Builders of machine tools and packing machines need a brushless AC servo motor for feed axes, some of them vertical. It runs from a separate drive for whole shifts, often in coolant spray and with no cooling air. If power fails, it must hold the axis. A guard stands close behind, so no cable may leave at the rear. The power cable arrives along the motor from the machine's side, and fitters want its outlet on top or at either side. The signal cable comes from outside the body.

**Given interfaces**

- Machine: pilot 110 j6, 3.5 mm high; four M10 bolts on a 165 mm circle. Some gearboxes use four M8 screws into the motor on a 130 mm circle instead, and bring oil to the shaft.
- Coupling: plain shaft end 24 k6 × 50 mm, M8 centre thread.
- Plugs: straight MIL-DTL-5015 shell 22 for power; M23, 16 pins, for signals.
- Drive inputs: three on/off signals marking sixths of an electrical turn; three flat-topped speed voltages, 3 V per 1,000 rpm; RS-422 position pulses, 2,500 per turn; a contact that opens when the winding overheats.

| Target or limit | Value |
|---|---|
| Yearly volume | 3,000 |
| Continuous torque at standstill | at least 6.5 N m |
| Continuous torque at 3,000 rpm, air at 40 °C | at least 6.5 N m |
| Drive supply | 300 V DC link, 13 A continuous |
| Torque ripple without current | at most 0.1 N m |
| Holding torque without power | at least 8 N m; released by 24 V DC |
| Radial load at middle of shaft end | 800 N |
| Length behind mounting face | at most 440 mm |
| Width of body | at most 155 mm |
| Height above shaft axis, without plugs | at most 135 mm |
| Mass | at most 22 kg |
| Sealing | IP65 |

# The design

**What the axis asks of the motor**

The drive fixes two ends of the winding. At 3,000 rpm the induced voltage must stay well below 300 V, and 6.5 N m must need no more than 13 A when hot. The coupling adds 800 N, 25 mm ahead of the mounting face. The heat must leave through a sealed skin, mostly into still air.

**Decisions on torque and heat**

1. **Six poles, magnets on the rotor.** The stator has 18 slots, a 70 mm bore and a 100 mm stack. With 0.75 T in the gap, half a pole's flux puts about 1.3 T in the 9.6 mm of iron behind the slots. Four poles would need about 14.4 mm there: 1.4 kg more iron before the housing grows, from 2 kg of spare mass. Eight poles would raise the frequency at 3,000 rpm from 150 to 200 Hz, and iron loss with it.

2. **24 turns per phase.** Torque per amp is 2 phases × 6 slots × 24 wires × 0.75 T × 0.1 m × 0.035 m = 0.75 N m/A. That gives 7.5 N m at 10 A cold, or an estimated 11.4 A hot, and 237 V at 3,000 rpm. Thirty turns would induce 297 V and leave the drive nothing to push with. Eighteen would need about 13.2 A hot for 6.5 N m.

3. **End turns in three tiers.** Each phase has its own axial tier, and every end turn is taped, so the phases stay apart where they cross. The price is length: the copper spans 183 mm over a 100 mm stack. Folded PET liners and wedges insulate the slots. Each phase carries a 145 °C thermal switch, and the three are in series.

4. **Skewed magnets under a bandage.** Four rows of six neodymium arcs step round by 5° from row to row, a quarter of the slot pitch, against ripple. A 0.6 mm glass bandage holds them; each 19 g magnet pulls outward with about 60 N at 3,000 rpm, which puts about 4 MPa in glass that takes hundreds. It leaves 0.7 mm to the stator.

5. **Cooling through the skin.** A fan would need its own air path in the spray. Instead the stator is shrunk 0.2 mm into an aluminium housing. Aluminium outgrows steel by about 0.0013 mm per kelvin on 116 mm, so the grip lasts to roughly 170 °C. Grooves near the housing's edges add about a fifth to its perimeter.

6. **Laminations of 0.5 mm silicon steel, M400-50A, bonded with baked varnish.** The 6.2 mm teeth carry about 1.5 T, which this steel takes. DC01 sheet is cheaper and would suit the same dies, but it may lose two to three times as much in the iron, and the thermal switches would then limit torque. Only the small generator's 0.1 kg of laminations are DC01.

**Decisions on the shaft, brake and signals**

7. **Fixed front bearing, sliding rear one.** The bearings sit 272 mm apart. At 800 N the front carries 800 × 322 / 272 = 947 N and the rear 147 N, so a 6206 sits in front and a 6204 behind. A retainer and circlip fix the front one, and growth moves away from the coupling. The retainer's screw holes end about 10 mm short of the flange's front dish; drilled through, they would leave the sealing there to thread sealant. A wave washer loads the rear one with 90 N.

8. **Spring-applied brake inside the housing.** A bought 9 N m unit sits on the rear shield's inner face, where the 114 mm bore leaves 14 mm round its 86 mm coil body for leads. Behind the shield, its 45 mm length would push the feedback parts further out on the thin shaft tail.

9. **Three feedback devices behind the rear bearing.** The drive asks for three kinds of signal. A small generator gives 2 × 6 × 21 × 0.75 × 0.008 × 0.019 = 0.029 V per rad/s, or 3 V per 1,000 rpm. Three Hall switches, not drawn on their board, read a six-pole ring on the same keyed hub. A hollow-shaft encoder sits last. Hall switches in the main stator would share the winding's heat and could not be turned for timing; here generator stator and Hall board each turn 12° either way.

**Decisions on mounting and outlets**

10. **A 140 mm square with hollow corners.** The M10 holes reach 63.8 mm from each centreline, which leaves about 6 mm of flange outside them. The housing's corners are hollowed to clear the bolt heads.

11. **A forward-facing elbow.** An upright receptacle would not meet a straight plug arriving along the motor. The square bolt pattern lets the whole motor be turned by a quarter in the machine; four spare screw holes let the housing turn on the flange as well. The signal receptacle leans out of the rear cover's side.

**Making 3,000 a year**

- Housing, 6063-T6: extruded, sawn, bored, drilled, milled, painted. One section serves the whole length.
- Flange, rear shield, cover and elbow, A356: cast in metal dies, then machined. They need draft, fillets and stock on the joint faces.
- Shaft, C45: turned, keyways milled, seal track hardened, seats ground. Its steps fall toward both ends.
- Rotor sleeve, S355, and end plates, 6061-T6: turned. Tacho hub, free-cutting steel: turned and broached.
- Laminations: stamped. Liners and wedges: cut with a steel-rule die and creased hot.
- Bearing retainer and clamp ring, S235: laser cut and zinc plated. Rating plate, 5052-H32: laser cut.
- Elbow gasket, NBR: cut with a steel-rule die.
- Hall board, FR4: etched, placed and soldered.
- Bought: bearings, seals, magnets, brake, encoder, receptacles, wire, switches, warning labels and screws.

**Closing it up in order**

1. Bond the stack, insert liners, wind and tape the phases, fit switches and wedges, impregnate.
2. Heat the housing to 200 °C and drop the stator against its shoulder; fit the bush for the leads.
3. Fit end plates, sleeve and magnets to the shaft; wind the bandage; fit keys and brake hub; balance by drilling the end plates; magnetise.
4. Add retainer, front bearing, circlip, flange and seal. Guide the rotor in and tighten the flange.
5. Slide the brake onto its hub and pass the leads up while the housing is open. Press on the rear bearing, then fit the shield, its screws and the brake's screws.
6. Fit tacho hub, nut, tacho stator and Hall board; time them; add the encoder.
7. Connect the signal harness and close the cover.
8. Fit earth screw, gasket, elbow, power receptacle, rating plate and warning labels.

**Check against the brief**

| Target | Verdict |
|---|---|
| 3,000 a year | Processes chosen for it; not costed |
| Standstill torque | Not yet shown: 11.4 A hot gives 7.5 N m, but at rest two phases carry it all, at 1.5 times their running copper loss; winding temperature to be tested |
| Torque at 3,000 rpm | Counted as missed until a hot run proves it: an estimated 107 °C at the skin at 7.5 N m leaves the winding 38 K more before the thermal switches limit torque |
| Drive supply | Met by calculation: 237 V, 11.4 A hot at 7.5 N m |
| Ripple | To be tested; estimate 0.03 N m |
| Holding | Met up to 120 °C by the brake's rating: 9 N m for the 8 N m asked, 24 V; its temperature to be measured in the hot run |
| Radial load | Met by the shaft: 800 N × 25 mm = 20 N m on the 23.6 mm relief groove gives 15.5 MPa, or 47 MPa tripled for the notch, against C45's fatigue strength of about 250 MPa; bearing life to be tested |
| Length | Met: 395.8 mm to the cover screw heads, of 440 mm |
| Width | Met: 140 mm of 155 mm |
| Height | Met: 122.5 mm of 135 mm |
| Mass | Met: 20 kg of 22 kg |
| IP65 | To be tested, also with gearbox oil at the FKM shaft seal; the NBR O-rings and gasket age above about 100 °C and must become FKM |
| Interfaces | Met by the drawn sizes; speed voltages and Hall signals to be tested |

Two weak points remain. Continuous torque, at rest and at 3,000 rpm, is unproven until the hot run, though the silicon steel already costs more than plain sheet; if that run fails, stack and housing must lengthen within the 44 mm and 2 kg left, with fewer turns to hold the voltage. The skin runs hot: an estimated 107 °C at 7.5 N m and 3,000 rpm even with silicon steel. That burns a hand, so the housing carries a hot-surface warning label on each side, and the motor's instructions must tell the machine's builder to keep hands off it. The hazard stays open: builders must still be asked how they can guard it. The encoder's order must also name a temperature limit that suits this heat.

design.py (build123d, millimetres) builds the pieces and their assembly, and ends with product, the parts list, where each made piece names the folder of its shop programs. Its other words: bodies: what moves as one, the first standing still; joins: how the copies of a body hold; joints: a tree, each at 0 in the pose drawn; after: joints that move first; holds_by: the pair that keeps a setting, or hand, or load; stops: copies that meet at the end of a range; cables: drawn only; order: each copy with the way it comes from, and how far; show: about six seconds of the product at work; part_of: the larger machine; yearly: how many are made in a year; spec: the ratings, loads, sizes and flows of such a product. Part 1 of 2:

FILE: design.py
import math

from build123d import *

# Pieces on the shaft's axis have z running rearward from the mounting face, and y up.
# Output: 2 phases x 6 slots x 24 wires x 0.75 T x 0.1 m x 0.035 m = 0.75 N m/A, so 7.5 N m at 10 A (11.4 A hot) and 237 V at 3000 rpm.
# Tachogenerator: 2 phases x 6 slots x 21 wires x 0.75 T x 0.008 m x 0.019 m gives 3 V at 1000 rpm.

SIDE = 140  # across the flats of flange and housing
DRAFT = 1.5
CORD, GLAND_W, GLAND_DEEP = 2, 3, 1.65  # O-rings and their grooves
SPIGOT_D, SPIGOT_PLAY = 118, 0.1  # both end shields in the housing

# Front flange: the IEC 60072 FF165 bolt circle, with the 110 j6 pilot and the tapped holes of FT130
FLANGE_T, FLANGE_R = 16, 11
PILOT_D, PILOT_H = 110, 3.5
BOLT_D, BOLT_PCD, TAPPED_D, TAPPED_PCD = 11, 165, 8, 130
TIE_X, TIE_Y, COUNTERBORE_D, COUNTERBORE_DEEP = 35.5, 61.5, 14, 9  # M6 screws into the housing
DISH_R, DISH_FLOOR, BOSS_R, BOSS_FACE = 52.3, 8.5, 29.5, 5
HUB_R, FRONT_SPIGOT_END = 41, 25
SEAL_D, SEAL_W = 52, 7
FRONT_BEARING = FRONT_BORE, FRONT_OD, FRONT_W = 30, 62, 16  # 6206
FRONT_BEARING_AT = 17
FRONT_BEARING_END = FRONT_BEARING_AT + FRONT_W
HUB_END = FRONT_BEARING_END - 0.3  # the bearing stands proud, so the retainer clamps it
RETAINER_R, RETAINER_ANGLES = 35, (150, 30, 270)
RETAINER_T, RETAINER_BORE, RETAINER_TAP = 3, 55, 11

# Housing
HOUSING_END = 296
NOTCH, NOTCH_R = 45.5, 12  # the hollowed corners
GROOVES, GROOVE_FIRST, GROOVE_PITCH, GROOVE_W, GROOVE_DEEP, RIB_R = 3, 30.5, 5.5, 3, 3, 0.8
HOUSING_BORE, SEAT_DEEP, TIE_TAP = 114, 10, 17
PLATE_X, PLATE_Y, PLATE_W, PLATE_L, PLATE_T, PLATE_PINS = -5.5, 68.5, 40, 76, 0.5, 71  # rating plate
WARNING_Y, WARNING_R, WARNING_T = 135, 29, 0.2  # a hot-surface label on each side, between the grooves
OPENING_Y, OPENING_D = 260, 12.1  # for the leads' bush
WELL_DEEP, WELL_RIM, GASKET_T = 1.2, 2.7, 1.5  # an unpainted well under the elbow takes its gasket and the earth lug
EARTH_X, EARTH_Y, LUG_T, EARTH_WASHER_T, FOOT_WASHER_T = -6.5, 272, 1.6, 0.5, 0.45

# Stator: 18 slots, three wave windings of 24 turns of 2 x 1.0 wire, class F
SLOTS, POLES = 18, 6
SHEET, SHEETS = 0.5, 200
STATOR_D, STATOR_BORE, STACK_AT = 116, 70, 85
STATOR_SHRINK = 0.2  # the aluminium housing keeps its grip up to 170 C
STACK = SHEET * SHEETS
STACK_END = STACK_AT + STACK
SLOT = dict(top=37, bottom=48.5, tooth=6.2, corner=2)
SLOT_MOUTH, FILM, CUFF, RESIN = 2.5, 0.3, 3, 0.05
WEDGE_LAP, WEDGE_R = 4, 0.8  # the wedge's legs lie inside the liner
END_TURN_R, END_TURN_W, TIER, END_GAP, TAPE_T, TAPE_ARC = 52, 6, 12, 4, 0.3, 52

# Rotor
SLEEVE_D, SLEEVE_BORE, ROTOR_SHRINK, END_PLATE_T = 61, 36, 0.05, 6
MAGNET_T, MAGNET_ARC, MAGNET_ROWS, MAGNET_PLAY, BANDAGE_T = 3.2, 56, 4, 0.4, 0.6
SKEW = 360 / SLOTS / MAGNET_ROWS  # from row to row: a skew of one slot in all, against cogging
ROTOR_D = SLEEVE_D + 2 * MAGNET_T

# Holding brake
BRAKE_D, BRAKE_L, BRAKE_FLANGE_D, BRAKE_HOLE = 86, 45, 103, 45
BRAKE_FLANGE, BRAKE_DISC, BRAKE_PLATE, BRAKE_GAP = 7, 7, 6, 0.2
BRAKE_R, BRAKE_ANGLES, BRAKE_SLEEVE_R, BRAKE_SLEEVE = 45, (30, 150, 270), 38.5, 6
BRAKE_BORE, BRAKE_HUB_AT, BRAKE_HUB_L, SPLINE_R, SPLINE_TOOTH, SPLINE_TEETH = 28, 265.5, 24, 20, 3, 18
KEY = dict(wide=8, high=7, long=20, deep=4, seat=BRAKE_BORE, middle=BRAKE_HUB_AT + BRAKE_HUB_L / 2)  # DIN 6885 A

# Rear shield
SHIELD_T, DRUM_R, SEAM = 5, 63.5, 356
SHIELD_FACE, WEB_END, DRUM_BORE_R, DRUM_END, COVER_SEAT_D = 288, 300, 52.5, 363.5, 115
REAR_BEARING = REAR_BORE, REAR_OD, REAR_W = 20, 47, 14  # 6204
REAR_BEARING_AT, WAVE_HIGH, WAVE_PRESS, SHIELD_HOLE_D = 290, 2.2, 0.3, 34
REAR_SEAT_D, REAR_SEAT_END = REAR_OD + 0.02, REAR_BEARING_AT + REAR_W + WAVE_HIGH  # H7: the shield slides over the outer ring
BRAKE_SEAT, BRAKE_SEAT_D, BRAKE_SCREW_HOLE = WEB_END - 0.5, 9.5, 5.3  # the brake is screwed on from the drum's side
COVER_SCREW_R, COVER_SCREW_ANGLES, COVER_BOSS_R, COVER_TAP = 51, (60, 180, 300), 4.5, 9

# Tachogenerator, Hall board and encoder
TACHO_D, TACHO_BORE, TACHO_AT, TACHO_MOUTH = 60, 38, 319, 1.2
TACHO_SHEETS, TACHO_PLAY, TACHO_CUFF = 20, 0.2, 0.8
TACHO_STACK = SHEET * TACHO_SHEETS  # stacked to height, within half a sheet
TACHO_END = TACHO_AT + TACHO_STACK
TACHO_SLOT = dict(top=20, bottom=24, tooth=2.6, corner=0.8)
TACHO_TURN_R, TACHO_TURN_W, TACHO_TIER = 25.6, 2.6, 2
TACHO_FLOOR, TACHO_ROOM_R, TACHO_WALL_R, TACHO_WALL_END = 310, 28.5, 37.5, TACHO_END - 0.4  # the stack stands proud, so the ring clamps it
TACHO_RING = TACHO_RING_OD, TACHO_RING_BORE, TACHO_RING_W = 37, 30, 8
POSITION_RING = POSITION_OD, POSITION_BORE, POSITION_W = 36, 24, 3
TACHO_HUB_AT, TACHO_HUB_END, TACHO_HUB_BORE = 314, 338, 12
TACHO_KEY = dict(wide=4, high=4, long=10, deep=2.5, seat=TACHO_HUB_BORE, middle=324)  # DIN 6885 A
NUT_AF, NUT_T, NUT_PITCH = 18, 6, 1  # ISO 4035 M12 x 1
TACHO_RING_END = TACHO_END - 1
POST_R, POST_ANGLES, LOW_POST, HIGH_POST = 34, (90, 210, 330), 10, 15
TIMING = 12  # tacho stator and Hall board each turn this far either way on their slots
CLAMP_D, CLAMP_BORE, CLAMP_T, CLAMP_SLOT = 79, 56, 2, 3.4
BOARD_D, BOARD_BORE, BOARD_T, BOARD_SLOT = 88, 24, 1.6, 3.2
BOARD_AT = TACHO_END + CLAMP_T + LOW_POST
HALL_R = (POSITION_OD + POSITION_BORE) / 4
HEADER_ANGLE, HEADER_R, HEADER_PITCH, ENCODER_PADS_R, TACHO_PADS_R = 30, 39.5, 2, 34, 30.5  # on the board
HEADER_FLOOR, HEADER_PIN, PLUG_H, PLUG_GRIP = 1.5, 0.5, 8, 0.05
HEADER_PINS = [((k % 2 - 0.5) * HEADER_PITCH, (k // 2 - 3.5) * HEADER_PITCH) for k in range(16)]
ENCODER_D, ENCODER_L, ENCODER_BORE, COLLAR_L = 58, 20, 10, 6
TETHER_T, TETHER_W, TETHER_ARC = 0.3, 4, 100
TETHER_AT = BOARD_AT + BOARD_T + HIGH_POST
ENCODER_AT = TETHER_AT + TETHER_T

# Shaft: IEC 60072 end, 24 k6 x 50, with a DIN 332 D M8 centre hole
END_D, END_L, CENTRE_D, CENTRE_TAP, CENTRE_DEEP = 24, 50, 12, 19, 25
CLIP_D, CLIP_T, CLIP_SLOT = 28.6, 1.5, 1.6  # DIN 471
TRACK_D = FRONT_BORE - 0.1  # h11: the bearing passes the seal's track without touching
SHAFT_STEPS = [  # diameter, and where it ends
    (END_D + 0.01, 0),
    (TRACK_D, BOSS_FACE + SEAL_W + 1),
    (FRONT_BORE + 0.01, FRONT_BEARING_END),
    (40, STACK_AT - END_PLATE_T),
    (SLEEVE_BORE + ROTOR_SHRINK, STACK_END + END_PLATE_T),
    (32, BRAKE_HUB_AT),
    (BRAKE_BORE + 0.02, REAR_BEARING_AT),
    (REAR_BORE + 0.01, TACHO_HUB_AT),
    (TACHO_HUB_BORE - 0.02, TACHO_HUB_END - 3),
    (TACHO_HUB_BORE - 0.02, TACHO_HUB_END + NUT_T + 2),
    (ENCODER_BORE - 0.03, 384)]
KEY_GRIP = 0.02  # the keyways are P9
COLLAR, THREADED, GROUND = 3, 9, (0, 1, 2, 4, 6, 7, 8, 10)  # which of the steps

# Feedback cover and signal receptacle (M23 x 1)
COVER_R, COVER_END, COVER_EDGE = 61.5, 391, 3
COVER_WALL, COVER_ROOM_R, COVER_PILLAR_R = 4, 56.3, 5.5
PRY_ANGLES, PRY_W, PRY_H = (45, 225), 10, 1.5  # notches for a screwdriver in the rim
SIGNAL_AT, SIGNAL_LEAN, SIGNAL_OFFSET, SIGNAL_PAD, SIGNAL_BOSS_R = 374, 20, 19, 77, 12.5
FAIRING_ANGLE, FAIRING_FOOT, FAIRING_TOP, FAIRING_WIDE, FAIRING_LONG = 35, 45, 73, 40, 14
SIGNAL_D, SIGNAL_H = 23, 15
SIGNAL_THREAD, SIGNAL_TAIL, SIGNAL_CORE = 20, 7, 17
SIGNAL_PINS = [(r * math.sin(2 * math.pi * k / n), r * math.cos(2 * math.pi * k / n)) for r, n in ((6.5, 11), (3.2, 4), (0, 1)) for k in range(n)]

# Connector elbow (z up from its foot, y rearward) and power receptacle (MIL-DTL-5015 shell 22, 1 3/8-18 UNEF)
ELBOW_Y, ELBOW_W, ELBOW_H, ELBOW_FRONT, ELBOW_BACK, ELBOW_EDGE = 265.5, 42, 52.5, -20, 16.5, 7
FOOT_W, FOOT_L, FOOT_H, FOOT_R = 49, 40, 7.5, 4
FOOT_SCREW_X, FOOT_SCREW_FRONT, FOOT_SCREW_BACK, FLUTE_R, FLUTE_TOP = 20.5, -9, 14.5, 3.3, 35
FOOT_SCREWS = [(x, y) for y in (FOOT_SCREW_FRONT, FOOT_SCREW_BACK) for x in (-FOOT_SCREW_X, FOOT_SCREW_X)]
ROOM_W, ROOM_L, ROOM_R, ROOM_Y, ELBOW_WALL, PORT_D, ELBOW_STOCK = 31, 27, 9, -1.5, 4, 28, 1
POWER_Z, POWER_D, POWER_H, POWER_FLANGE, POWER_FLANGE_T, POWER_HOLES = 32, 34.9, 21, 41, 2.5, 31.8
POWER_PINS = [(8.5 * math.sin(2 * math.pi * k / 7), 8.5 * math.cos(2 * math.pi * k / 7)) for k in range(7)]  # round the earth pin
POWER_BORE, POWER_TIP, EARTH_LEAD = 32, 12, 2  # the earth pin makes first and breaks last
BARREL_D, BARREL_BORE, BARREL_L, POWER_TAIL = 31.8, 29.4, 7, 12
PORT_BORES = [(37, 1.15), (32.5, BARREL_L + 0.5)]  # diameter and depth: for the O-ring, and the cut-out of shell 22
PORT_RING_BORE, PORT_RING_CORD = 33, 1.5

TIES = [(x, y) for x in (-TIE_X, TIE_X) for y in (-TIE_Y, TIE_Y)]
UP = (Align.CENTER, Align.CENTER, Align.MIN)
DOWN = (Align.CENTER, Align.CENTER, Align.MAX)
KEYWAY = (Align.CENTER, Align.MIN, Align.MIN)


def polar(radius, *angles):
    return [(radius * math.cos(math.radians(a)), radius * math.sin(math.radians(a))) for a in angles]


def lean(height, angle=DRAFT):
    return height * math.tan(math.radians(angle))


def tangents(before, corner, after):
    """Where a corner's radius leaves the line before it and meets the line after it."""
    at = Vector(corner[:2])
    ways = [(Vector(p[:2]) - at).normalized() for p in (before, after)]
    return [at + way * corner[2] / math.tan(math.radians(ways[0].get_angle(ways[1])) / 2) for way in ways]


def outline(*corners):
    """A face through corners (x, y) or (x, y, radius)."""
    if sum(a[0] * b[1] - a[1] * b[0] for a, b in zip(corners, corners[1:] + corners[:1])) < 0:
        corners = corners[::-1]
    ends = [tangents(corners[k - 1], c, corners[(k + 1) % len(corners)]) if len(c) == 3 else [Vector(c)] * 2 for k, c in enumerate(corners)]
    edges = []
    for (_, last), (start, end) in zip([ends[-1], *ends], ends):
        edges.append(Edge.make_line(last, start))
        if start != end:
            edges.append(Edge.make_tangent_arc(start, start - last, end))
    return Face(Wire(edges))


def turned(*corners):
    """A body of revolution about z through corners (r, z) or (r, z, radius)."""
    with BuildPart() as body:
        with BuildSketch(Plane.XZ):
            add(outline(*corners))
        revolve(axis=Axis.Z)
    return body.part


def make_ring(outside, bore, width):
    with BuildPart() as ring:
        Cylinder(outside / 2, width, align=UP)
        Hole(bore / 2)
    return ring.part


def spigot(diameter, root, tip):
    """Corners of a spigot with its O-ring groove and lead-in, from the root to the tip."""
    r, way, middle = (diameter - SPIGOT_PLAY) / 2, math.copysign(1, tip - root), (root + tip) / 2
    floor, near, far = diameter / 2 - GLAND_DEEP, middle - way * GLAND_W / 2, middle + way * GLAND_W / 2
    return [(r, root), (r, near), (floor, near), (floor, far), (r, far), (r, tip - way), (r - 0.5, tip)]


DISH = [(DISH_R, -PILOT_H), (DISH_R - 1.8, DISH_FLOOR, 3), (BOSS_R + 0.8, DISH_FLOOR, 1.5), (BOSS_R, BOSS_FACE, 1)]
FLANGE_POCKET = [(54, FRONT_SPIGOT_END), (53.5, FLANGE_T + 0.5, 3), (HUB_R + 1, FLANGE_T + 0.5, 3), (HUB_R, HUB_END)]
FLANGE_BORE = [(FRONT_OD / 2 + 0.5, HUB_END), (FRONT_OD / 2, HUB_END - 0.5), (FRONT_OD / 2, FRONT_BEARING_AT), (SEAL_D / 2, FRONT_BEARING_AT)]


def make_flange():
    with BuildPart() as flange:
        with BuildSketch(Plane.XY.offset(FLANGE_T)):
            RectangleRounded(SIDE, SIDE, FLANGE_R)
        extrude(amount=-FLANGE_T, taper=1)
        add(turned((0, -PILOT_H), (PILOT_D / 2 - 0.5, -PILOT_H), (PILOT_D / 2, 0.5 - PILOT_H), (PILOT_D / 2, 0), (0, 0)))
        add(turned((0, FLANGE_T), *spigot(SPIGOT_D, FLANGE_T, FRONT_SPIGOT_END), *FLANGE_POCKET, (0, HUB_END)))
        add(turned((0, -PILOT_H), *DISH, (SEAL_D / 2 + 0.4, BOSS_FACE), (SEAL_D / 2, BOSS_FACE + 1), *FLANGE_BORE[::-1], (0, HUB_END)), mode=Mode.SUBTRACT)
        with Locations(Plane.XY.rotated((180, 0, 0))):
            with PolarLocations(BOLT_PCD / 2, 4, 45):
                CounterSinkHole(BOLT_D / 2, BOLT_D / 2 + 0.4, counter_sink_angle=90)
            with PolarLocations(TAPPED_PCD / 2, 4, 45):
                Hole(TAPPED_D / 2)
            with Locations(*TIES, *[(y, x) for x, y in TIES]):  # the spare four let the housing be turned a quarter
                CounterBoreHole(3.3, COUNTERBORE_D / 2, COUNTERBORE_DEEP)
        with Locations(Plane.XY.offset(HUB_END)):
            with Locations(*polar(RETAINER_R, *RETAINER_ANGLES)):
                Hole(2, RETAINER_TAP)
                Hole(1.65, RETAINER_TAP + 3)
    return flange.part


def make_retainer():
    with BuildPart() as retainer:
        with BuildSketch():
            Circle(HUB_R + 1)
            Circle(RETAINER_BORE / 2, mode=Mode.SUBTRACT)
            with Locations(*polar(RETAINER_R, *RETAINER_ANGLES)):
                Circle(2.25, mode=Mode.SUBTRACT)
        extrude(amount=RETAINER_T)
    return retainer.part


def body_corners(grooves):
    """The square with hollowed corners, and so many grooves along each edge of each side."""
    top, floor, half = SIDE / 2, SIDE / 2 - GROOVE_DEEP, []
    for x in [GROOVE_FIRST + k * GROOVE_PITCH for k in range(grooves)]:
        half += [(x - GROOVE_W / 2, top, RIB_R), (x - GROOVE_W / 2, floor, 1.2), (x + GROOVE_W / 2, floor, 1.2), (x + GROOVE_W / 2, top, RIB_R)]
    half.append((NOTCH, top, RIB_R))
    quarter = [*half, (NOTCH, NOTCH, NOTCH_R), *[(y, x, r) for x, y, r in half[::-1]]]
    side = quarter + [(x, -y, r) for x, y, r in quarter[::-1]]
    return side + [(-x, y, r) for x, y, r in side[::-1]]


def housing_seat(end, way):
    """Corners of a spigot's seat, from its lead-in at the end face inward."""
    return [(SPIGOT_D / 2 + 0.6, end), (SPIGOT_D / 2, end + way * 1.6), (SPIGOT_D / 2, end + way * SEAT_DEEP)]


STATOR_SEAT = [(STATOR_D / 2 + 0.5, FLANGE_T + SEAT_DEEP + 1), (STATOR_D / 2 + 0.5, STACK_AT - 4), (STATOR_D / 2, STACK_AT - 1), (STATOR_D / 2, STACK_END)]  # relieved up to the stack
HOUSING_FRONT = [*housing_seat(FLANGE_T, 1), *STATOR_SEAT, (HOUSING_BORE / 2, STACK_END)]
HOUSING_REAR = [*housing_seat(HOUSING_END, -1), (HOUSING_BORE / 2, HOUSING_END - SEAT_DEEP)]
PIN_HOLES = [(PLATE_X, PLATE_Y + y) for y in (-PLATE_PINS / 2, PLATE_PINS / 2)]
PIN_DEEP, FOOT_TAP = 5, 9.5
WELL = ROOM_W + 2 * WELL_RIM, ROOM_L + 2 * WELL_RIM, ROOM_R + WELL_RIM
GASKET = WELL[0] - 0.4, WELL[1] - 0.4, WELL[2] - 0.2


def make_housing():
    top = Plane((0, SIDE / 2, 0), x_dir=(-1, 0, 0), z_dir=(0, 1, 0))
    with BuildPart() as housing:
        with BuildSketch(Plane.XY.offset(FLANGE_T)):
            add(outline(*body_corners(GROOVES)))
        extrude(amount=HOUSING_END - FLANGE_T)
        add(turned((0, FLANGE_T), *HOUSING_FRONT, *HOUSING_REAR[::-1], (0, HOUSING_END)), mode=Mode.SUBTRACT)
        with Locations(*[(x, y, z) for x, y in TIES for z in (FLANGE_T, HOUSING_END)]):
            Hole(3, TIE_TAP)
            Hole(2.5, TIE_TAP + 3)
        with Locations(top):
            with Locations(*[(x, ELBOW_Y + y) for x, y in FOOT_SCREWS]):
                Hole(1.5, FOOT_TAP)
                Hole(1.25, FOOT_TAP + 2)
            with Locations(*PIN_HOLES):
                Hole(0.8, PIN_DEEP)
            with Locations((EARTH_X, EARTH_Y)):
                Hole(2, 16)
            with Locations((0, OPENING_Y)):
                Hole(OPENING_D / 2, 16)
        with BuildSketch(top):
            with Locations((0, ELBOW_Y + ROOM_Y)):
                RectangleRounded(*WELL)
        extrude(amount=-WELL_DEEP, mode=Mode.SUBTRACT)
    return housing.part


def make_rating_plate():
    with BuildPart() as plate:
        with BuildSketch():
            RectangleRounded(PLATE_W, PLATE_L, 1)
            with GridLocations(0, PLATE_PINS, 1, 2):
                Circle(0.9, mode=Mode.SUBTRACT)
        extrude(amount=PLATE_T)
    return plate.part


def make_warning_label():  # its printed sign is not drawn
    with BuildPart() as label:
        with BuildSketch():
            add(outline(*[(x, y, 3) for x, y in polar(WARNING_R, 90, 210, 330)]))
        extrude(amount=WARNING_T)
    return label.part


def slot_half(x, tooth, lining):
    return lean(x, 180 / SLOTS) - (tooth / 2 + lining) / math.cos(math.pi / SLOTS)


def slot_corners(top, bottom, tooth, corner, lining=0):
    """A slot on the x axis between parallel teeth, less its lining: both upper corners and both round lower ones."""
    low = bottom - lining
    return u_corners(top, low, tooth, lining, corner - lining)


def u_corners(tips, back, tooth, lining, radius):
    """A U whose legs lie along the teeth."""
    narrow, wide = slot_half(tips, tooth, lining), slot_half(back, tooth, lining)
    return [(tips, -narrow), (back, -wide, radius), (back, wide, radius), (tips, narrow)]


def liner_corners(slot, inset=0):
    return slot_corners(**{**slot, "top": slot["top"] + RESIN}, lining=RESIN + inset)


def wedge_corners(inset=0, beyond=0):
    return u_corners(SLOT["top"] + WEDGE_LAP + beyond, SLOT["top"] + RESIN + inset, SLOT["tooth"], 2 * RESIN + FILM + inset, WEDGE_R - inset)


def slot_punch(slot, bore, mouth):
    """A slot with its mouth, which runs on into the bore."""
    first, *floor, last = slot_corners(**slot)
    inner, top = bore / 2 - 1, slot["top"]
    return [(inner, -mouth / 2), (top, -mouth / 2), first, *floor, last, (top, mouth / 2), (inner, mouth / 2)]


def make_lamination(outside, bore, slot, mouth):
    with BuildPart() as lamination:
        with BuildSketch(mode=Mode.PRIVATE) as window:
            Circle(bore / 2)
            with PolarLocations(0, SLOTS):
                add(outline(*slot_punch(slot, bore, mouth)))
        curves = [e if e.geom_type == GeomType.LINE else e.to_splines() for e in window.edges()]
        with BuildSketch():
            add(Face(Wire.make_circle(outside / 2), [Wire(curves)]))
        extrude(amount=SHEET)
    return lamination.part


def make_stator_lamination():
    return make_lamination(STATOR_D + STATOR_SHRINK, STATOR_BORE, SLOT, SLOT_MOUTH)


def make_tacho_lamination():
    return make_lamination(TACHO_D - TACHO_PLAY, TACHO_BORE, TACHO_SLOT, TACHO_MOUTH)

def creased(outer, inner, stack, cuff):
    """A U of film that stands out of the stack at both ends."""
    with BuildPart() as film:
        with BuildSketch(Plane.XY.offset(-cuff)):
            add(outline(*outer))
            add(outline(*inner), mode=Mode.SUBTRACT)
        extrude(amount=stack + 2 * cuff)
    return film.part


def make_slot_liner():
    return creased(liner_corners(SLOT), liner_corners(SLOT, FILM), STACK, CUFF)


def make_slot_wedge():
    return creased(wedge_corners(), wedge_corners(FILM), STACK, CUFF)


def make_tacho_liner():
    return creased(liner_corners(TACHO_SLOT), liner_corners(TACHO_SLOT, FILM), TACHO_STACK, TACHO_CUFF)

BUNDLE = slot_corners(**{**SLOT, "top": SLOT["top"] + WEDGE_LAP + RESIN}, lining=2 * RESIN + FILM) + wedge_corners(FILM + RESIN, RESIN)[::-1]


def make_winding(corners, length, radius, wide, tier):  # the wires are drawn as one solid
    """One phase: a bundle through every third slot, whose end turns bend outward at front and rear in turn."""
    pitch, reach = 360 / POLES, radius - corners[0][0]
    with BuildPart() as winding:
        with BuildSketch():
            with PolarLocations(0, POLES):
                add(outline(*corners))
        extrude(amount=length)
        for z, start in ((0, 0), (length - tier, pitch)):
            with BuildSketch(Plane.XY.offset(z)):
                with PolarLocations(0, POLES // 2, start):
                    SlotArc(Edge.make_circle(radius, start_angle=0, end_angle=pitch), wide)
                with PolarLocations(radius - reach / 4, POLES):
                    Rectangle(reach / 2, 0.9 * wide)
            extrude(amount=tier)
    return winding.part


def make_end_turn_tape():
    """The wrap round one end turn, which parts it from the other phases."""
    with BuildPart() as tape:
        with BuildSketch(Plane.XZ):
            with Locations((END_TURN_R, TIER / 2)):
                Rectangle(END_TURN_W + 2 * TAPE_T, TIER + 2 * TAPE_T)
                Rectangle(END_TURN_W, TIER, mode=Mode.SUBTRACT)
        revolve(axis=Axis.Z, revolution_arc=TAPE_ARC)
    return tape.part


def make_magnet():
    with BuildPart() as magnet:
        with BuildSketch(Plane.XZ):
            with Locations((SLEEVE_D / 2, 0)):
                Rectangle(MAGNET_T, STACK / MAGNET_ROWS - MAGNET_PLAY, align=(Align.MIN, Align.MIN))
        revolve(axis=Axis.Z, revolution_arc=MAGNET_ARC)
    return magnet.part


def make_rotor_ring(outside, width):
    with BuildPart() as ring:
        add(make_ring(outside, SLEEVE_BORE, width))
        chamfer(ring.edges().filter_by(GeomType.CIRCLE).group_by(SortBy.RADIUS)[0], 0.6)
    return ring.part


def make_rotor_sleeve():
    return make_rotor_ring(SLEEVE_D - 0.1, STACK)  # 0.05 of glue under the magnets


def make_end_plate():
    return make_rotor_ring(ROTOR_D, END_PLATE_T)


def shaft_corners(stock=0):
    """The shaft's outline from the drive end, with a lead-in on each step; stock is left on the ground ones."""
    corners, sizes = [], [0, *[d for d, _ in SHAFT_STEPS], 0]
    for k, (start, (d, end)) in enumerate(zip(STARTS, SHAFT_STEPS)):
        r, over = d / 2, stock * (k in GROUND)
        if k <= COLLAR:
            edge = min(1, r - sizes[k] / 2)
            corners += [(r - edge, start), (r + over, start + (edge + over) * (2 if k in (1, 2) else 1)), (r + over, end)]
        else:
            edge = min(0.5, r - sizes[k + 2] / 2)
            corners += [(r + over, start), (r + over, end - edge - over), (r - edge, end)]
    return list(dict.fromkeys(corners))


STARTS = [-END_L, *[end for _, end in SHAFT_STEPS]]
RELIEF_W, RELIEF_DEEP, THREAD_RELIEF = 2, 0.2, 0.8  # for the grinding wheel, and for the threading tool
FRONT_RELIEFS = [(SHAFT_STEPS[k][0] / 2 - RELIEF_DEEP, STARTS[k + 1] - RELIEF_W) for k in (0, 2)]
REAR_RELIEFS = {k: (SHAFT_STEPS[k][0] / 2 - RELIEF_DEEP, STARTS[k]) for k in GROUND if k > COLLAR}
REAR_RELIEFS[THREADED] = TACHO_HUB_BORE / 2 - THREAD_RELIEF, STARTS[THREADED] - RELIEF_W
TAIL, TAIL_CENTRE_D = STARTS[-1], 4


def key_place(seat, deep, middle, **_):
    """The floor of a keyway in the shaft's top."""
    return Pos(0, seat / 2 - deep, middle) * Rot(-90, 0, 90)


def keyway_top(seat, high, deep, **_):
    """How far a hub's keyway reaches from the axis."""
    return seat / 2 - deep + high + 0.3


def make_shaft():
    sink = (CENTRE_D - 8) / 2 / lean(1, 30)
    with BuildPart() as shaft:
        add(turned((0, -END_L), *shaft_corners(), (TAIL_CENTRE_D / 2, TAIL), (0, TAIL - TAIL_CENTRE_D / 2 / lean(1, 30))))
        add(turned((0, -END_L), (CENTRE_D / 2, -END_L), (4, sink - END_L), (4, CENTRE_TAP - END_L), (3.4, CENTRE_TAP - END_L),
                   (3.4, CENTRE_DEEP - END_L), (0, CENTRE_DEEP - END_L + lean(3.4, 31))), mode=Mode.SUBTRACT)
        for floor, start, wide in [(CLIP_D / 2, FRONT_BEARING_AT - CLIP_SLOT, CLIP_SLOT), *[(*relief, RELIEF_W) for relief in (*FRONT_RELIEFS, *REAR_RELIEFS.values())]]:
            with Locations((0, 0, start)):
                add(make_ring(2 * floor + 4, 2 * floor, wide), mode=Mode.SUBTRACT)
        for key in (KEY, TACHO_KEY):
            with BuildSketch(key_place(**key)):
                SlotOverall(key["long"], key["wide"] - KEY_GRIP)
            extrude(amount=key["high"], mode=Mode.SUBTRACT)
    return shaft.part


SHIELD_BORE = [(REAR_OD / 2 + 0.5, SHIELD_FACE), (REAR_SEAT_D / 2, SHIELD_FACE + 1), (REAR_SEAT_D / 2, REAR_SEAT_END), (SHIELD_HOLE_D / 2, REAR_SEAT_END), (SHIELD_HOLE_D / 2, TACHO_FLOOR)]
TACHO_SEAT = [(TACHO_D / 2, TACHO_WALL_END), (TACHO_D / 2, TACHO_AT), (TACHO_ROOM_R, TACHO_AT), (TACHO_ROOM_R, TACHO_FLOOR)]
SHIELD_POCKET = [(TACHO_WALL_R, TACHO_WALL_END), (TACHO_WALL_R + 1, WEB_END, 2), (DRUM_BORE_R - lean(DRUM_END - WEB_END), WEB_END, 2), (DRUM_BORE_R, DRUM_END)]
PLATE_END = HOUSING_END + SHIELD_T
DRUM = [(DRUM_R - lean(SEAM - PLATE_END), SEAM), (DRUM_R, PLATE_END, 1.5), (DRUM_R + 2, PLATE_END)]
POST_TAP = 6


def cover_bosses(end):
    with BuildPart() as bosses:
        with Locations(*[(x, y, WEB_END - 1) for x, y in polar(COVER_SCREW_R, *COVER_SCREW_ANGLES)]):
            Cone(COVER_BOSS_R + lean(DRUM_END - WEB_END + 1), COVER_BOSS_R - lean(end - DRUM_END), end - WEB_END + 1, align=UP)
    return bosses.part


def make_rear_shield():
    with BuildPart() as shield:
        with BuildSketch(Plane.XY.offset(HOUSING_END)):
            add(outline(*body_corners(0)))
        extrude(amount=SHIELD_T, taper=DRAFT)
        add(turned((0, SHIELD_FACE), *spigot(SPIGOT_D, HOUSING_END, SHIELD_FACE)[::-1], (DRUM_R + 2, HOUSING_END), *DRUM[::-1],
                   *spigot(COVER_SEAT_D, SEAM, DRUM_END), (0, DRUM_END)))
        add(turned((0, SHIELD_FACE), *SHIELD_BORE, *TACHO_SEAT[::-1], *SHIELD_POCKET, (0, DRUM_END)), mode=Mode.SUBTRACT)
        add(cover_bosses(DRUM_END))
        with Locations(*[(x, y, HOUSING_END) for x, y in TIES]):
            Hole(3.3, 2 * SHIELD_T)
        with Locations(*[(x, y, DRUM_END) for x, y in polar(BRAKE_R, *BRAKE_ANGLES)]):
            CounterBoreHole(BRAKE_SCREW_HOLE / 2, BRAKE_SEAT_D / 2, DRUM_END - BRAKE_SEAT)
        with Locations(*[(x, y, TACHO_WALL_END) for x, y in polar(POST_R, *POST_ANGLES)]):
            Hole(1.5, POST_TAP)
            Hole(1.25, POST_TAP + 2)
        with Locations(*[(x, y, DRUM_END) for x, y in polar(COVER_SCREW_R, *COVER_SCREW_ANGLES)]):
            Hole(2, COVER_TAP)
            Hole(1.65, COVER_TAP + 3)
    return shield.part


def make_tacho_hub():
    front, collar, rear = TACHO_RING_BORE / 2 - 0.05, POSITION_OD / 2, POSITION_BORE / 2 - 0.05
    with BuildPart() as hub:
        add(turned((0, TACHO_HUB_AT), (front, TACHO_HUB_AT), (front, TACHO_RING_END), (collar, TACHO_RING_END), (collar, TACHO_HUB_END - POSITION_W),
                   (rear, TACHO_HUB_END - POSITION_W), (rear, TACHO_HUB_END), (0, TACHO_HUB_END)))  # the collar keeps the two magnets' fields apart
        with Locations(Plane.XY.offset(TACHO_HUB_AT).location * Rot(180, 0, 0)):
            CounterSinkHole(TACHO_HUB_BORE / 2, TACHO_HUB_BORE / 2 + 0.4, 2 * (TACHO_HUB_END - TACHO_HUB_AT), 90)
        with Locations((0, 0, TACHO_HUB_AT)):
            Box(TACHO_KEY["wide"], keyway_top(**TACHO_KEY), TACHO_HUB_END - TACHO_HUB_AT, align=KEYWAY, mode=Mode.SUBTRACT)
    return hub.part


def make_post_disc(outside, bore, thickness, slot):
    with BuildPart() as disc:
        with BuildSketch():
            Circle(outside / 2)
            Circle(bore / 2, mode=Mode.SUBTRACT)
            for angle in POST_ANGLES:
                SlotArc(Edge.make_circle(POST_R, start_angle=angle - TIMING, end_angle=angle + TIMING), slot, mode=Mode.SUBTRACT)
        extrude(amount=thickness)
    return disc.part


def make_clamp_ring():
    return make_post_disc(CLAMP_D, CLAMP_BORE, CLAMP_T, CLAMP_SLOT)


def make_hall_board():
    return make_post_disc(BOARD_D, BOARD_BORE, BOARD_T, BOARD_SLOT)


SIGNAL_AXIS = Pos(0, 0, SIGNAL_AT) * Rot(0, 0, SIGNAL_LEAN) * Pos(-SIGNAL_OFFSET, 0, 0) * Rot(-90, 0, 0)
FAIRING_AXIS = Pos(0, 0, SIGNAL_AT) * Rot(0, 0, FAIRING_ANGLE) * Rot(-90, 0, 0)
COVER_BORE = [(COVER_SEAT_D / 2 + 1, SEAM), (COVER_SEAT_D / 2, SEAM + 2.2), (COVER_SEAT_D / 2, DRUM_END + 0.5), (COVER_ROOM_R, DRUM_END + 0.5)]
COVER_ROOM = [(COVER_ROOM_R - lean(COVER_END - COVER_WALL - DRUM_END), COVER_END - COVER_WALL, 2), (0, COVER_END - COVER_WALL)]


def cover_body(stock=0):
    """The cup's outside with the faired boss; stock lengthens rim and boss."""
    with BuildPart() as body:
        add(turned((0, SEAM - stock), (COVER_R + lean(stock), SEAM - stock), (COVER_R - lean(COVER_END - SEAM), COVER_END, COVER_EDGE), (0, COVER_END)))
        with BuildSketch(FAIRING_AXIS * Pos(0, 0, FAIRING_FOOT)):
            Ellipse(FAIRING_WIDE, FAIRING_LONG)
        with BuildSketch(FAIRING_AXIS * Pos(0, 0, FAIRING_TOP)):
            Circle(SIGNAL_BOSS_R - 0.5)
        loft()
        with Locations(SIGNAL_AXIS * Pos(0, 0, FAIRING_FOOT)):
            Cone(SIGNAL_BOSS_R + lean(SIGNAL_PAD - FAIRING_FOOT), SIGNAL_BOSS_R - lean(stock), SIGNAL_PAD - FAIRING_FOOT + stock, align=UP)
    return body.part


def cover_pillars():
    r, wall = COVER_PILLAR_R, COVER_R - 2.5 - COVER_SCREW_R
    with BuildPart() as pillars:
        with BuildSketch(Plane.XY.offset(COVER_END - COVER_WALL + 1)):
            with PolarLocations(COVER_SCREW_R, len(COVER_SCREW_ANGLES), COVER_SCREW_ANGLES[0]):
                add(outline((wall, -r), (wall, r), (-r, r, r - 1), (-r, -r, r - 1)))
        extrude(amount=DRUM_END + COVER_WALL - COVER_END, taper=DRAFT)
    return pillars.part


def pry_notches(stock=0):
    with BuildPart() as notches:
        with Locations((0, 0, SEAM - stock)):
            with PolarLocations(COVER_R - 2, len(PRY_ANGLES), PRY_ANGLES[0]):
                Box(2 * COVER_WALL, PRY_W, PRY_H + stock, align=UP)
    return notches.part


def make_cover():
    with BuildPart() as cover:
        add(cover_body())
        add(turned((0, SEAM), *COVER_BORE, *COVER_ROOM), mode=Mode.SUBTRACT)
        add(cover_pillars())
        add(pry_notches(), mode=Mode.SUBTRACT)
        with Locations(SIGNAL_AXIS * Pos(0, 0, SIGNAL_PAD)):
            Hole(SIGNAL_THREAD / 2, SIGNAL_TAIL + 2)
            Hole(SIGNAL_THREAD / 2 - 0.5, 32)
        with Locations(*[(x, y, COVER_END) for x, y in polar(COVER_SCREW_R, *COVER_SCREW_ANGLES)]):
            Hole(2.25, COVER_END - DRUM_END)
    return cover.part


POWER_AXIS = Pos(0, ELBOW_FRONT, POWER_Z) * Rot(90, 0, 0)
POWER_TAP = 6.5


def elbow_body():
    """The elbow's outside as cast, with stock on its foot and its front."""
    front, floor = ELBOW_FRONT - ELBOW_STOCK - lean(ELBOW_H, 1), Plane.XY.offset(-ELBOW_STOCK)
    with BuildPart() as body:
        for back, edge in ((ELBOW_BACK, ELBOW_EDGE), (ELBOW_FRONT + ELBOW_WALL + 1, 3)):  # the box, and the squarer seat of the receptacle
            with BuildPart() as block:
                with BuildSketch(floor):
                    with Locations((0, front)):
                        Rectangle(ELBOW_W, back - front, align=(Align.CENTER, Align.MIN))
                extrude(amount=ELBOW_H + ELBOW_STOCK, taper=1)
                fillet(block.edges().group_by(Axis.Z)[-1].filter_by(Axis.Y), edge)
        with Locations(*[(x, y, FOOT_H) for x, y in FOOT_SCREWS[2:]]):
            Cone(FLUTE_R + 0.4, FLUTE_R + 0.4 + lean(ELBOW_H, 1), ELBOW_H, align=UP, mode=Mode.SUBTRACT)
        with BuildSketch(floor):
            add(outline(*[(x * FOOT_W / 2, y, FOOT_R) for x, y in ((-1, front), (1, front), (1, FOOT_L / 2), (-1, FOOT_L / 2))]))
        extrude(amount=FOOT_H + ELBOW_STOCK, taper=1)
        with BuildSketch(Plane.XY.offset(FOOT_H)):
            with Locations(*[(x + math.copysign(FLUTE_R, x), y) for x, y in FOOT_SCREWS[:2]]):
                SlotCenterToCenter(2 * FLUTE_R, 2 * FLUTE_R)
        extrude(amount=FLUTE_TOP - FOOT_H, mode=Mode.SUBTRACT)
    return body.part


def elbow_room():
    with BuildPart() as room:
        with BuildSketch(Plane.XY.offset(-ELBOW_STOCK)):
            with Locations((0, ROOM_Y)):
                RectangleRounded(ROOM_W, ROOM_L, ROOM_R)
        extrude(amount=ELBOW_H - ELBOW_WALL + ELBOW_STOCK, taper=DRAFT)
        fillet(room.edges().group_by(Axis.Z)[-1], 2)
    return room.part


def elbow_port():
    with BuildPart() as port:
        with Locations(POWER_AXIS * Pos(0, 0, 2)):
            Cone(PORT_D / 2 - 0.5, PORT_D / 2 + 0.3, 15, align=DOWN)
    return port.part


def make_elbow():
    with BuildPart() as elbow:
        add(elbow_body())
        add([elbow_room(), elbow_port()], mode=Mode.SUBTRACT)
        split(bisect_by=Plane.XY)
        split(bisect_by=Plane(POWER_AXIS), keep=Keep.BOTTOM)
        with Locations(*FOOT_SCREWS):
            Hole(1.7, FOOT_H)
        with Locations(POWER_AXIS):
            for diameter, deep in PORT_BORES:
                Hole(diameter / 2, deep)
            with GridLocations(POWER_HOLES, POWER_HOLES, 2, 2):
                Hole(1.5, POWER_TAP)
                Hole(1.25, POWER_TAP + 1.5)
    return elbow.part


def make_elbow_gasket():
    with BuildPart() as gasket:
        with BuildSketch():
            RectangleRounded(*GASKET)
            RectangleRounded(ROOM_W, ROOM_L, ROOM_R, mode=Mode.SUBTRACT)
        extrude(amount=GASKET_T)
    return gasket.part


# Bought parts


POWER_INSERT = [(0, -BARREL_L), (BARREL_BORE / 2, -BARREL_L), (BARREL_BORE / 2, 2), (POWER_BORE / 2, 2), (POWER_BORE / 2, 4), (0, 4)]
SIGNAL_INSERT = [(0, -SIGNAL_TAIL), *[(SIGNAL_CORE / 2 + bead, z) for bead, z in ((0, -SIGNAL_TAIL), (0, 1), (0.5, 1), (0.5, 3), (0, 3), (0, 6))], (0, 6)]


def make_power_shell():
    with BuildPart() as shell:
        with BuildSketch():
            RectangleRounded(POWER_FLANGE, POWER_FLANGE, 3)
            with GridLocations(POWER_HOLES, POWER_HOLES, 2, 2):
                Circle(1.6, mode=Mode.SUBTRACT)
        extrude(amount=POWER_FLANGE_T)
        r = POWER_D / 2
        add(turned((0, -BARREL_L), (BARREL_D / 2, -BARREL_L), (BARREL_D / 2, 1), (r - 0.7, 1), (r - 0.7, 5), (r, 5.7), (r, POWER_H - 0.7), (r - 0.7, POWER_H), (0, POWER_H)))
        add(turned(*POWER_INSERT[:-2], (POWER_BORE / 2, POWER_H), (0, POWER_H)), mode=Mode.SUBTRACT)
        with Locations((0, 0.3 - POWER_BORE / 2, 4)):
            Box(1.6, 1.6, POWER_H - 5, align=UP)  # the key that lines up the plug
    return shell.part


def make_insert(corners, places, contact):
    with BuildPart() as insert:
        add(turned(*corners))
        with Locations(*places):
            add(contact, mode=Mode.SUBTRACT)
    return insert.part


def make_contact(diameter, tail, tip):
    r, collar = diameter / 2, diameter / 2 + 0.4  # the collar locks it in the insert
    return turned((0, -tail), (r, -tail), (r, -3), (collar, -3), (collar, -1), (r, -1), (r, tip, 0.9 * r), (0, tip))


def make_signal_shell():
    r, tail = SIGNAL_D / 2, SIGNAL_THREAD / 2
    with BuildPart() as shell:
        add(turned((SIGNAL_CORE / 2, -SIGNAL_TAIL), (tail, -SIGNAL_TAIL), (tail, 0), (SIGNAL_BOSS_R, 0), (SIGNAL_BOSS_R, 1.5), (r - 0.7, 1.5), (r - 0.7, 3), (r, 3.7),
                   (r, SIGNAL_H - 0.7), (r - 0.7, SIGNAL_H), (r - 1.6, SIGNAL_H), (r - 1.6, 5), (SIGNAL_CORE / 2, 5)))
        add(turned(*SIGNAL_INSERT), mode=Mode.SUBTRACT)
        with Locations((0, -r, SIGNAL_H)):
            Box(2.5, 5, 5, mode=Mode.SUBTRACT)  # the notch that lines up the plug
    return shell.part


def make_screw(d, length):
    head, key = {3: (5.5, 2.5), 4: (7, 3), 5: (8.5, 4), 6: (10, 5)}[d]
    with BuildPart() as screw:
        Cylinder(head / 2, d, align=UP)
        chamfer(screw.edges().group_by(Axis.Z)[-1], d / 12)
        Cylinder(d / 2, length, align=DOWN)
        with BuildSketch(Plane.XY.offset(d)):
            RegularPolygon(key / 2, 6, major_radius=False)
        extrude(amount=-0.55 * d, mode=Mode.SUBTRACT)
    return screw.part


def make_nut():
    with BuildPart() as nut:
        with BuildSketch():
            RegularPolygon(NUT_AF / 2, 6, major_radius=False)
            Circle(TACHO_HUB_BORE / 2, mode=Mode.SUBTRACT)
        extrude(amount=NUT_T)
        add(turned((0, 0), (NUT_AF / 2, 0), (NUT_AF / 2 + 2, 1.5), (NUT_AF / 2 + 2, NUT_T - 1.5), (NUT_AF / 2, NUT_T), (0, NUT_T)), mode=Mode.INTERSECT)
    return nut.part


def make_post(length):
    with BuildPart() as post:
        with BuildSketch():
            RegularPolygon(2.75, 6, major_radius=False, rotation=30)
        extrude(amount=length)
        Cylinder(1.5, 6, align=DOWN)
        with Locations((0, 0, length)):
            Hole(1.5, 6)
    return post.part


def make_grooved_pin():
    return turned((0, -4), (0.6, -4), (0.8, -3.5), (0.8, 0), (1.4, 0), (1.4, 1, 0.9), (0, 1))


def make_o_ring(bore, cord=CORD):
    with BuildPart() as ring:
        Torus((bore + cord) / 2, cord / 2)
    return ring.part

GARTER_R, GARTER_D, GARTER_AT = TRACK_D / 2 + 3.6, 1.4, 5.5


def make_garter_spring():  # its coils are drawn as a plain ring
    return Pos(0, 0, GARTER_AT) * make_o_ring(2 * GARTER_R - GARTER_D, GARTER_D)


def make_shaft_seal():
    r, out = TRACK_D / 2, SEAL_D / 2
    with BuildPart() as seal:
        add(turned((r + 1.5, 0), (out - 0.7, 0), (out, 0.7), (out, SEAL_W - 0.7), (out - 0.7, SEAL_W), (r + 5.5, SEAL_W), (r + 5, 2), (r + 2.1, 2), (r + 2.1, 4),
                   (r + 3.3, 4.4), (r + 3.3, 6.6), (r + 1.6, 6.6), (r, 5), (r + 1.4, 2)))
        add(make_garter_spring(), mode=Mode.SUBTRACT)
    return seal.part

def make_inner_ring(bore, outside, width):
    # The row of balls is drawn as a ridge on this ring
    with BuildPart() as ring:
        add(make_ring(bore + 0.32 * (outside - bore), bore, width))
        with Locations((0, 0, width / 2)):
            Torus(bore / 2 + 0.2 * (outside - bore), 0.12 * (outside - bore))
    return ring.part


def make_outer_ring(bore, outside, width):
    # The seals are drawn as part of this ring
    with BuildPart() as ring:
        add(make_ring(outside, bore + 0.32 * (outside - bore) + 0.6, width))
        with Locations((0, 0, width / 2)):
            Torus(bore / 2 + 0.2 * (outside - bore), 0.12 * (outside - bore) + 0.03, mode=Mode.SUBTRACT)
    return ring.part


def make_circlip():
    with BuildPart() as clip:
        with BuildSketch():
            with Locations((0, 0.7)):
                Circle(CLIP_D / 2 + 2.8)
            with Locations((0, -CLIP_D / 2 - 1.5)):
                Rectangle(12, 6)
                Rectangle(4.2, 9, mode=Mode.SUBTRACT)
            Circle(CLIP_D / 2, mode=Mode.SUBTRACT)
            with Locations((-4.1, -CLIP_D / 2 - 2.4), (4.1, -CLIP_D / 2 - 2.4)):
                Circle(1, mode=Mode.SUBTRACT)
        extrude(amount=CLIP_T)
    return clip.part


def make_wave_washer():
    wave = (WAVE_HIGH + WAVE_PRESS - 0.6) / 2
    rims = [Edge.make_spline([(*polar(d / 2, a)[0], wave + wave * math.cos(math.radians(3 * a))) for a in range(0, 360, 10)], periodic=True) for d in (39.2, 46.6)]
    with BuildPart() as washer:
        extrude(Face.make_surface_from_curves(*rims), amount=0.6, dir=(0, 0, 1))
    return washer.part


def make_key(wide, high, long, **_):
    with BuildPart() as key:
        with BuildSketch():
            SlotOverall(long, wide)
        extrude(amount=high)
        chamfer(key.edges().group_by(Axis.Z)[0] + key.edges().group_by(Axis.Z)[-1], 0.3)
    return key.part


BRAKE_COIL_AT = BRAKE_FLANGE + BRAKE_DISC + BRAKE_PLATE + BRAKE_GAP
BRAKE_LEADS_AT = BRAKE_L - 6
BRAKE_SLEEVES = polar(BRAKE_SLEEVE_R, *[angle + 60 for angle in BRAKE_ANGLES])


def make_brake_body():
    with BuildPart() as body:
        Cylinder(BRAKE_FLANGE_D / 2, BRAKE_FLANGE, align=UP)
        with Locations(*polar(BRAKE_R, *BRAKE_ANGLES)):
            Hole(2.5)
        with Locations((0, 0, BRAKE_COIL_AT)):
            Cylinder(BRAKE_D / 2, BRAKE_L - BRAKE_COIL_AT, align=UP)
        with Locations(*BRAKE_SLEEVES):
            Cylinder(BRAKE_SLEEVE / 2, BRAKE_COIL_AT, align=UP)
        Hole(BRAKE_HOLE / 2)
    return body.part


def make_brake_plate():
    with BuildPart() as plate:
        with Locations((0, 0, BRAKE_FLANGE + BRAKE_DISC)):
            add(make_ring(BRAKE_D, BRAKE_HOLE, BRAKE_PLATE))
        with Locations(*BRAKE_SLEEVES):
            Hole(BRAKE_SLEEVE / 2 + 0.2, BRAKE_L)
    return plate.part


def spline(play=0):
    with BuildSketch() as section:
        Circle(SPLINE_R + play)
        with PolarLocations(SPLINE_R, SPLINE_TEETH, 90):
            Rectangle(SPLINE_TOOTH + 2 * play, SPLINE_TOOTH + 2 * play)
    return section.sketch


def make_brake_disc():
    with BuildPart() as disc:
        with BuildSketch(Plane.XY.offset(BRAKE_FLANGE)):
            Circle(BRAKE_SLEEVE_R - BRAKE_SLEEVE / 2 - 1)
            add(spline(0.03), mode=Mode.SUBTRACT)
        extrude(amount=BRAKE_DISC)
    return disc.part


def make_brake_hub():
    r, tip = BRAKE_BORE / 2, SPLINE_R + SPLINE_TOOTH
    with BuildPart() as hub:
        extrude(spline(), amount=BRAKE_HUB_L)
        add(turned((r + 0.5, 0), (tip, 0), (tip, BRAKE_HUB_L - 3.5), (SPLINE_R - 0.5, BRAKE_HUB_L), (r, BRAKE_HUB_L), (r, 0.5)), mode=Mode.INTERSECT)  # with lead-ins
        Box(KEY["wide"], keyway_top(**KEY), BRAKE_HUB_L, align=KEYWAY, mode=Mode.SUBTRACT)
    return hub.part


def make_encoder_body():
    return make_ring(ENCODER_D, ENCODER_BORE + 6, ENCODER_L)


def make_encoder_tether():
    """Three long arms: stiff round the axis, soft along it and across it."""
    with BuildPart() as tether:
        with BuildSketch():
            Circle(ENCODER_D / 2)
            Circle(ENCODER_D / 2 - 6, mode=Mode.SUBTRACT)
            with PolarLocations(0, len(POST_ANGLES), POST_ANGLES[0]):
                SlotArc(Edge.make_circle(POST_R, start_angle=0, end_angle=TETHER_ARC), TETHER_W)
            with PolarLocations(POST_R - 4, len(POST_ANGLES), POST_ANGLES[0] + TETHER_ARC):
                Rectangle(8, 1.5 * TETHER_W)
            with Locations(*polar(POST_R, *POST_ANGLES)):
                Circle(3.5)
                Circle(1.6, mode=Mode.SUBTRACT)
        extrude(amount=TETHER_T)
    return tether.part


def make_header_pin():  # it is drawn as one with the plug's crimp contact
    with BuildPart() as pin:
        Box(HEADER_PIN, HEADER_PIN, HEADER_FLOOR + PLUG_H, align=UP)
    return pin.part


def make_harness_plug(grip=PLUG_GRIP):
    with BuildPart() as plug:
        with BuildSketch(Plane.XY.offset(HEADER_FLOOR)):
            Rectangle(2 * HEADER_PITCH + grip, 8 * HEADER_PITCH + grip)
            with Locations((-HEADER_PITCH, 0)):
                Rectangle(1, 2)  # the key against plugging it in the wrong way round
        extrude(amount=PLUG_H)
        with Locations(*HEADER_PINS):
            add(make_header_pin(), mode=Mode.SUBTRACT)
    return plug.part


def make_board_header():
    with BuildPart() as header:
        Box(2 * HEADER_PITCH + 2, 8 * HEADER_PITCH + 2, 6.5, align=UP)
        add(make_harness_plug(0), mode=Mode.SUBTRACT)
        with Locations(*HEADER_PINS):
            add(make_header_pin(), mode=Mode.SUBTRACT)
    return header.part


COLLAR_R, SET_SCREW_AT = ENCODER_BORE / 2 + 4, ENCODER_L + COLLAR_L / 2


def make_encoder_hub():
    r = ENCODER_BORE / 2
    with BuildPart() as hub:
        add(turned((r, 0), (r + 2.97, 0), (r + 2.97, ENCODER_L + 0.2), (COLLAR_R, ENCODER_L + 0.2), (COLLAR_R, ENCODER_L + COLLAR_L), (r, ENCODER_L + COLLAR_L)))
        with Locations(Pos(0, 0, SET_SCREW_AT) * Rot(-90, 0, 0)):
            Cylinder(1.5, COLLAR_R + 1, align=UP, mode=Mode.SUBTRACT)
    return hub.part


def make_set_screw():
    with BuildPart() as screw:
        Cylinder(1.5, 4, align=DOWN)
        chamfer(screw.edges().group_by(Axis.Z)[0], 0.4)
        with BuildSketch():
            RegularPolygon(0.75, 6, major_radius=False)
        extrude(amount=-1.5, mode=Mode.SUBTRACT)
    return screw.part


def make_thermal_switch():
    with BuildPart() as switch:
        with BuildSketch():
            SlotOverall(12, 5)
        extrude(amount=3)
    return switch.part


def make_lead_bush():
    return turned((5, -14), (6, -14), (6, 0), (9, 0), (9, 1), (5, 1))


def make_earth_lug():
    with BuildPart() as lug:
        with BuildSketch():
            Circle(4)
            with Locations((5, 0)):
                Rectangle(5, 4)
            Circle(2.15, mode=Mode.SUBTRACT)
        extrude(amount=LUG_T)
        with BuildSketch(Plane.YZ.offset(7)):
            with Locations((0, 2.12)):
                Circle(2.1)
                Circle(1.3, mode=Mode.SUBTRACT)
        extrude(amount=7)
    return lug.part


# Places
MOTOR = Plane((0, 0, SIDE / 2), x_dir=(-1, 0, 0), z_dir=(0, 1, 0)).location
FORWARD = Rot(0, 180, 0)
ELBOW = Pos(0, ELBOW_Y, SIDE)  # its foot and the receptacle's flange lie metal to metal on masked faces, which earths them
POWER = ELBOW * POWER_AXIS
WELL_FLOOR = SIDE - WELL_DEEP
SIGNAL = MOTOR * SIGNAL_AXIS * Pos(0, 0, SIGNAL_PAD)
BOARD = MOTOR * Pos(0, 0, BOARD_AT + BOARD_T) * FORWARD
HEADER = BOARD * Rot(0, 0, HEADER_ANGLE) * Pos(HEADER_R, 0, 0) * Rot(180, 0, 0)
PHASES = [(40 * k, k) for k in range(3)]  # turn and tier of each phase
STEP, TACHO_STEP = TIER + 2 * TAPE_T + 0.1, TACHO_TIER + 0.2
WINDING_L, WINDING_AT = STACK + 2 * (END_GAP + TIER + STEP), STACK_AT - END_GAP - TIER - 2 * STEP
TACHO_WINDING_L, TACHO_WINDING_AT = TACHO_STACK + 2 * (1 + TACHO_TIER + TACHO_STEP), TACHO_AT - 1 - TACHO_TIER - 2 * TACHO_STEP
PHASE_ENDS = [WINDING_AT + WINDING_L + k * STEP + TAPE_T for _, k in PHASES]
END_TURNS = [(WINDING_AT + k * STEP + n % 2 * (WINDING_L - TIER), turn + n * 360 / POLES) for turn, k in PHASES for n in range(POLES)]
MAGNET_PLACES = [(STACK_AT + MAGNET_PLAY / 2 + row * STACK / MAGNET_ROWS, k * 360 / POLES + row * SKEW) for row in range(MAGNET_ROWS) for k in range(POLES)]
SWITCH_ANGLE = 72  # on each phase


def on_axis(z, turn=0):
    return MOTOR * Pos(0, 0, z) * Rot(0, 0, turn)


def round_axis(z, spots):
    return [MOTOR * Pos(x, y, z) for x, y in spots]


if __name__ == "__main__":
    lamination, tacho_lamination = make_stator_lamination(), make_tacho_lamination()
    liner, wedge, tacho_liner, tape = make_slot_liner(), make_slot_wedge(), make_tacho_liner(), make_end_turn_tape()
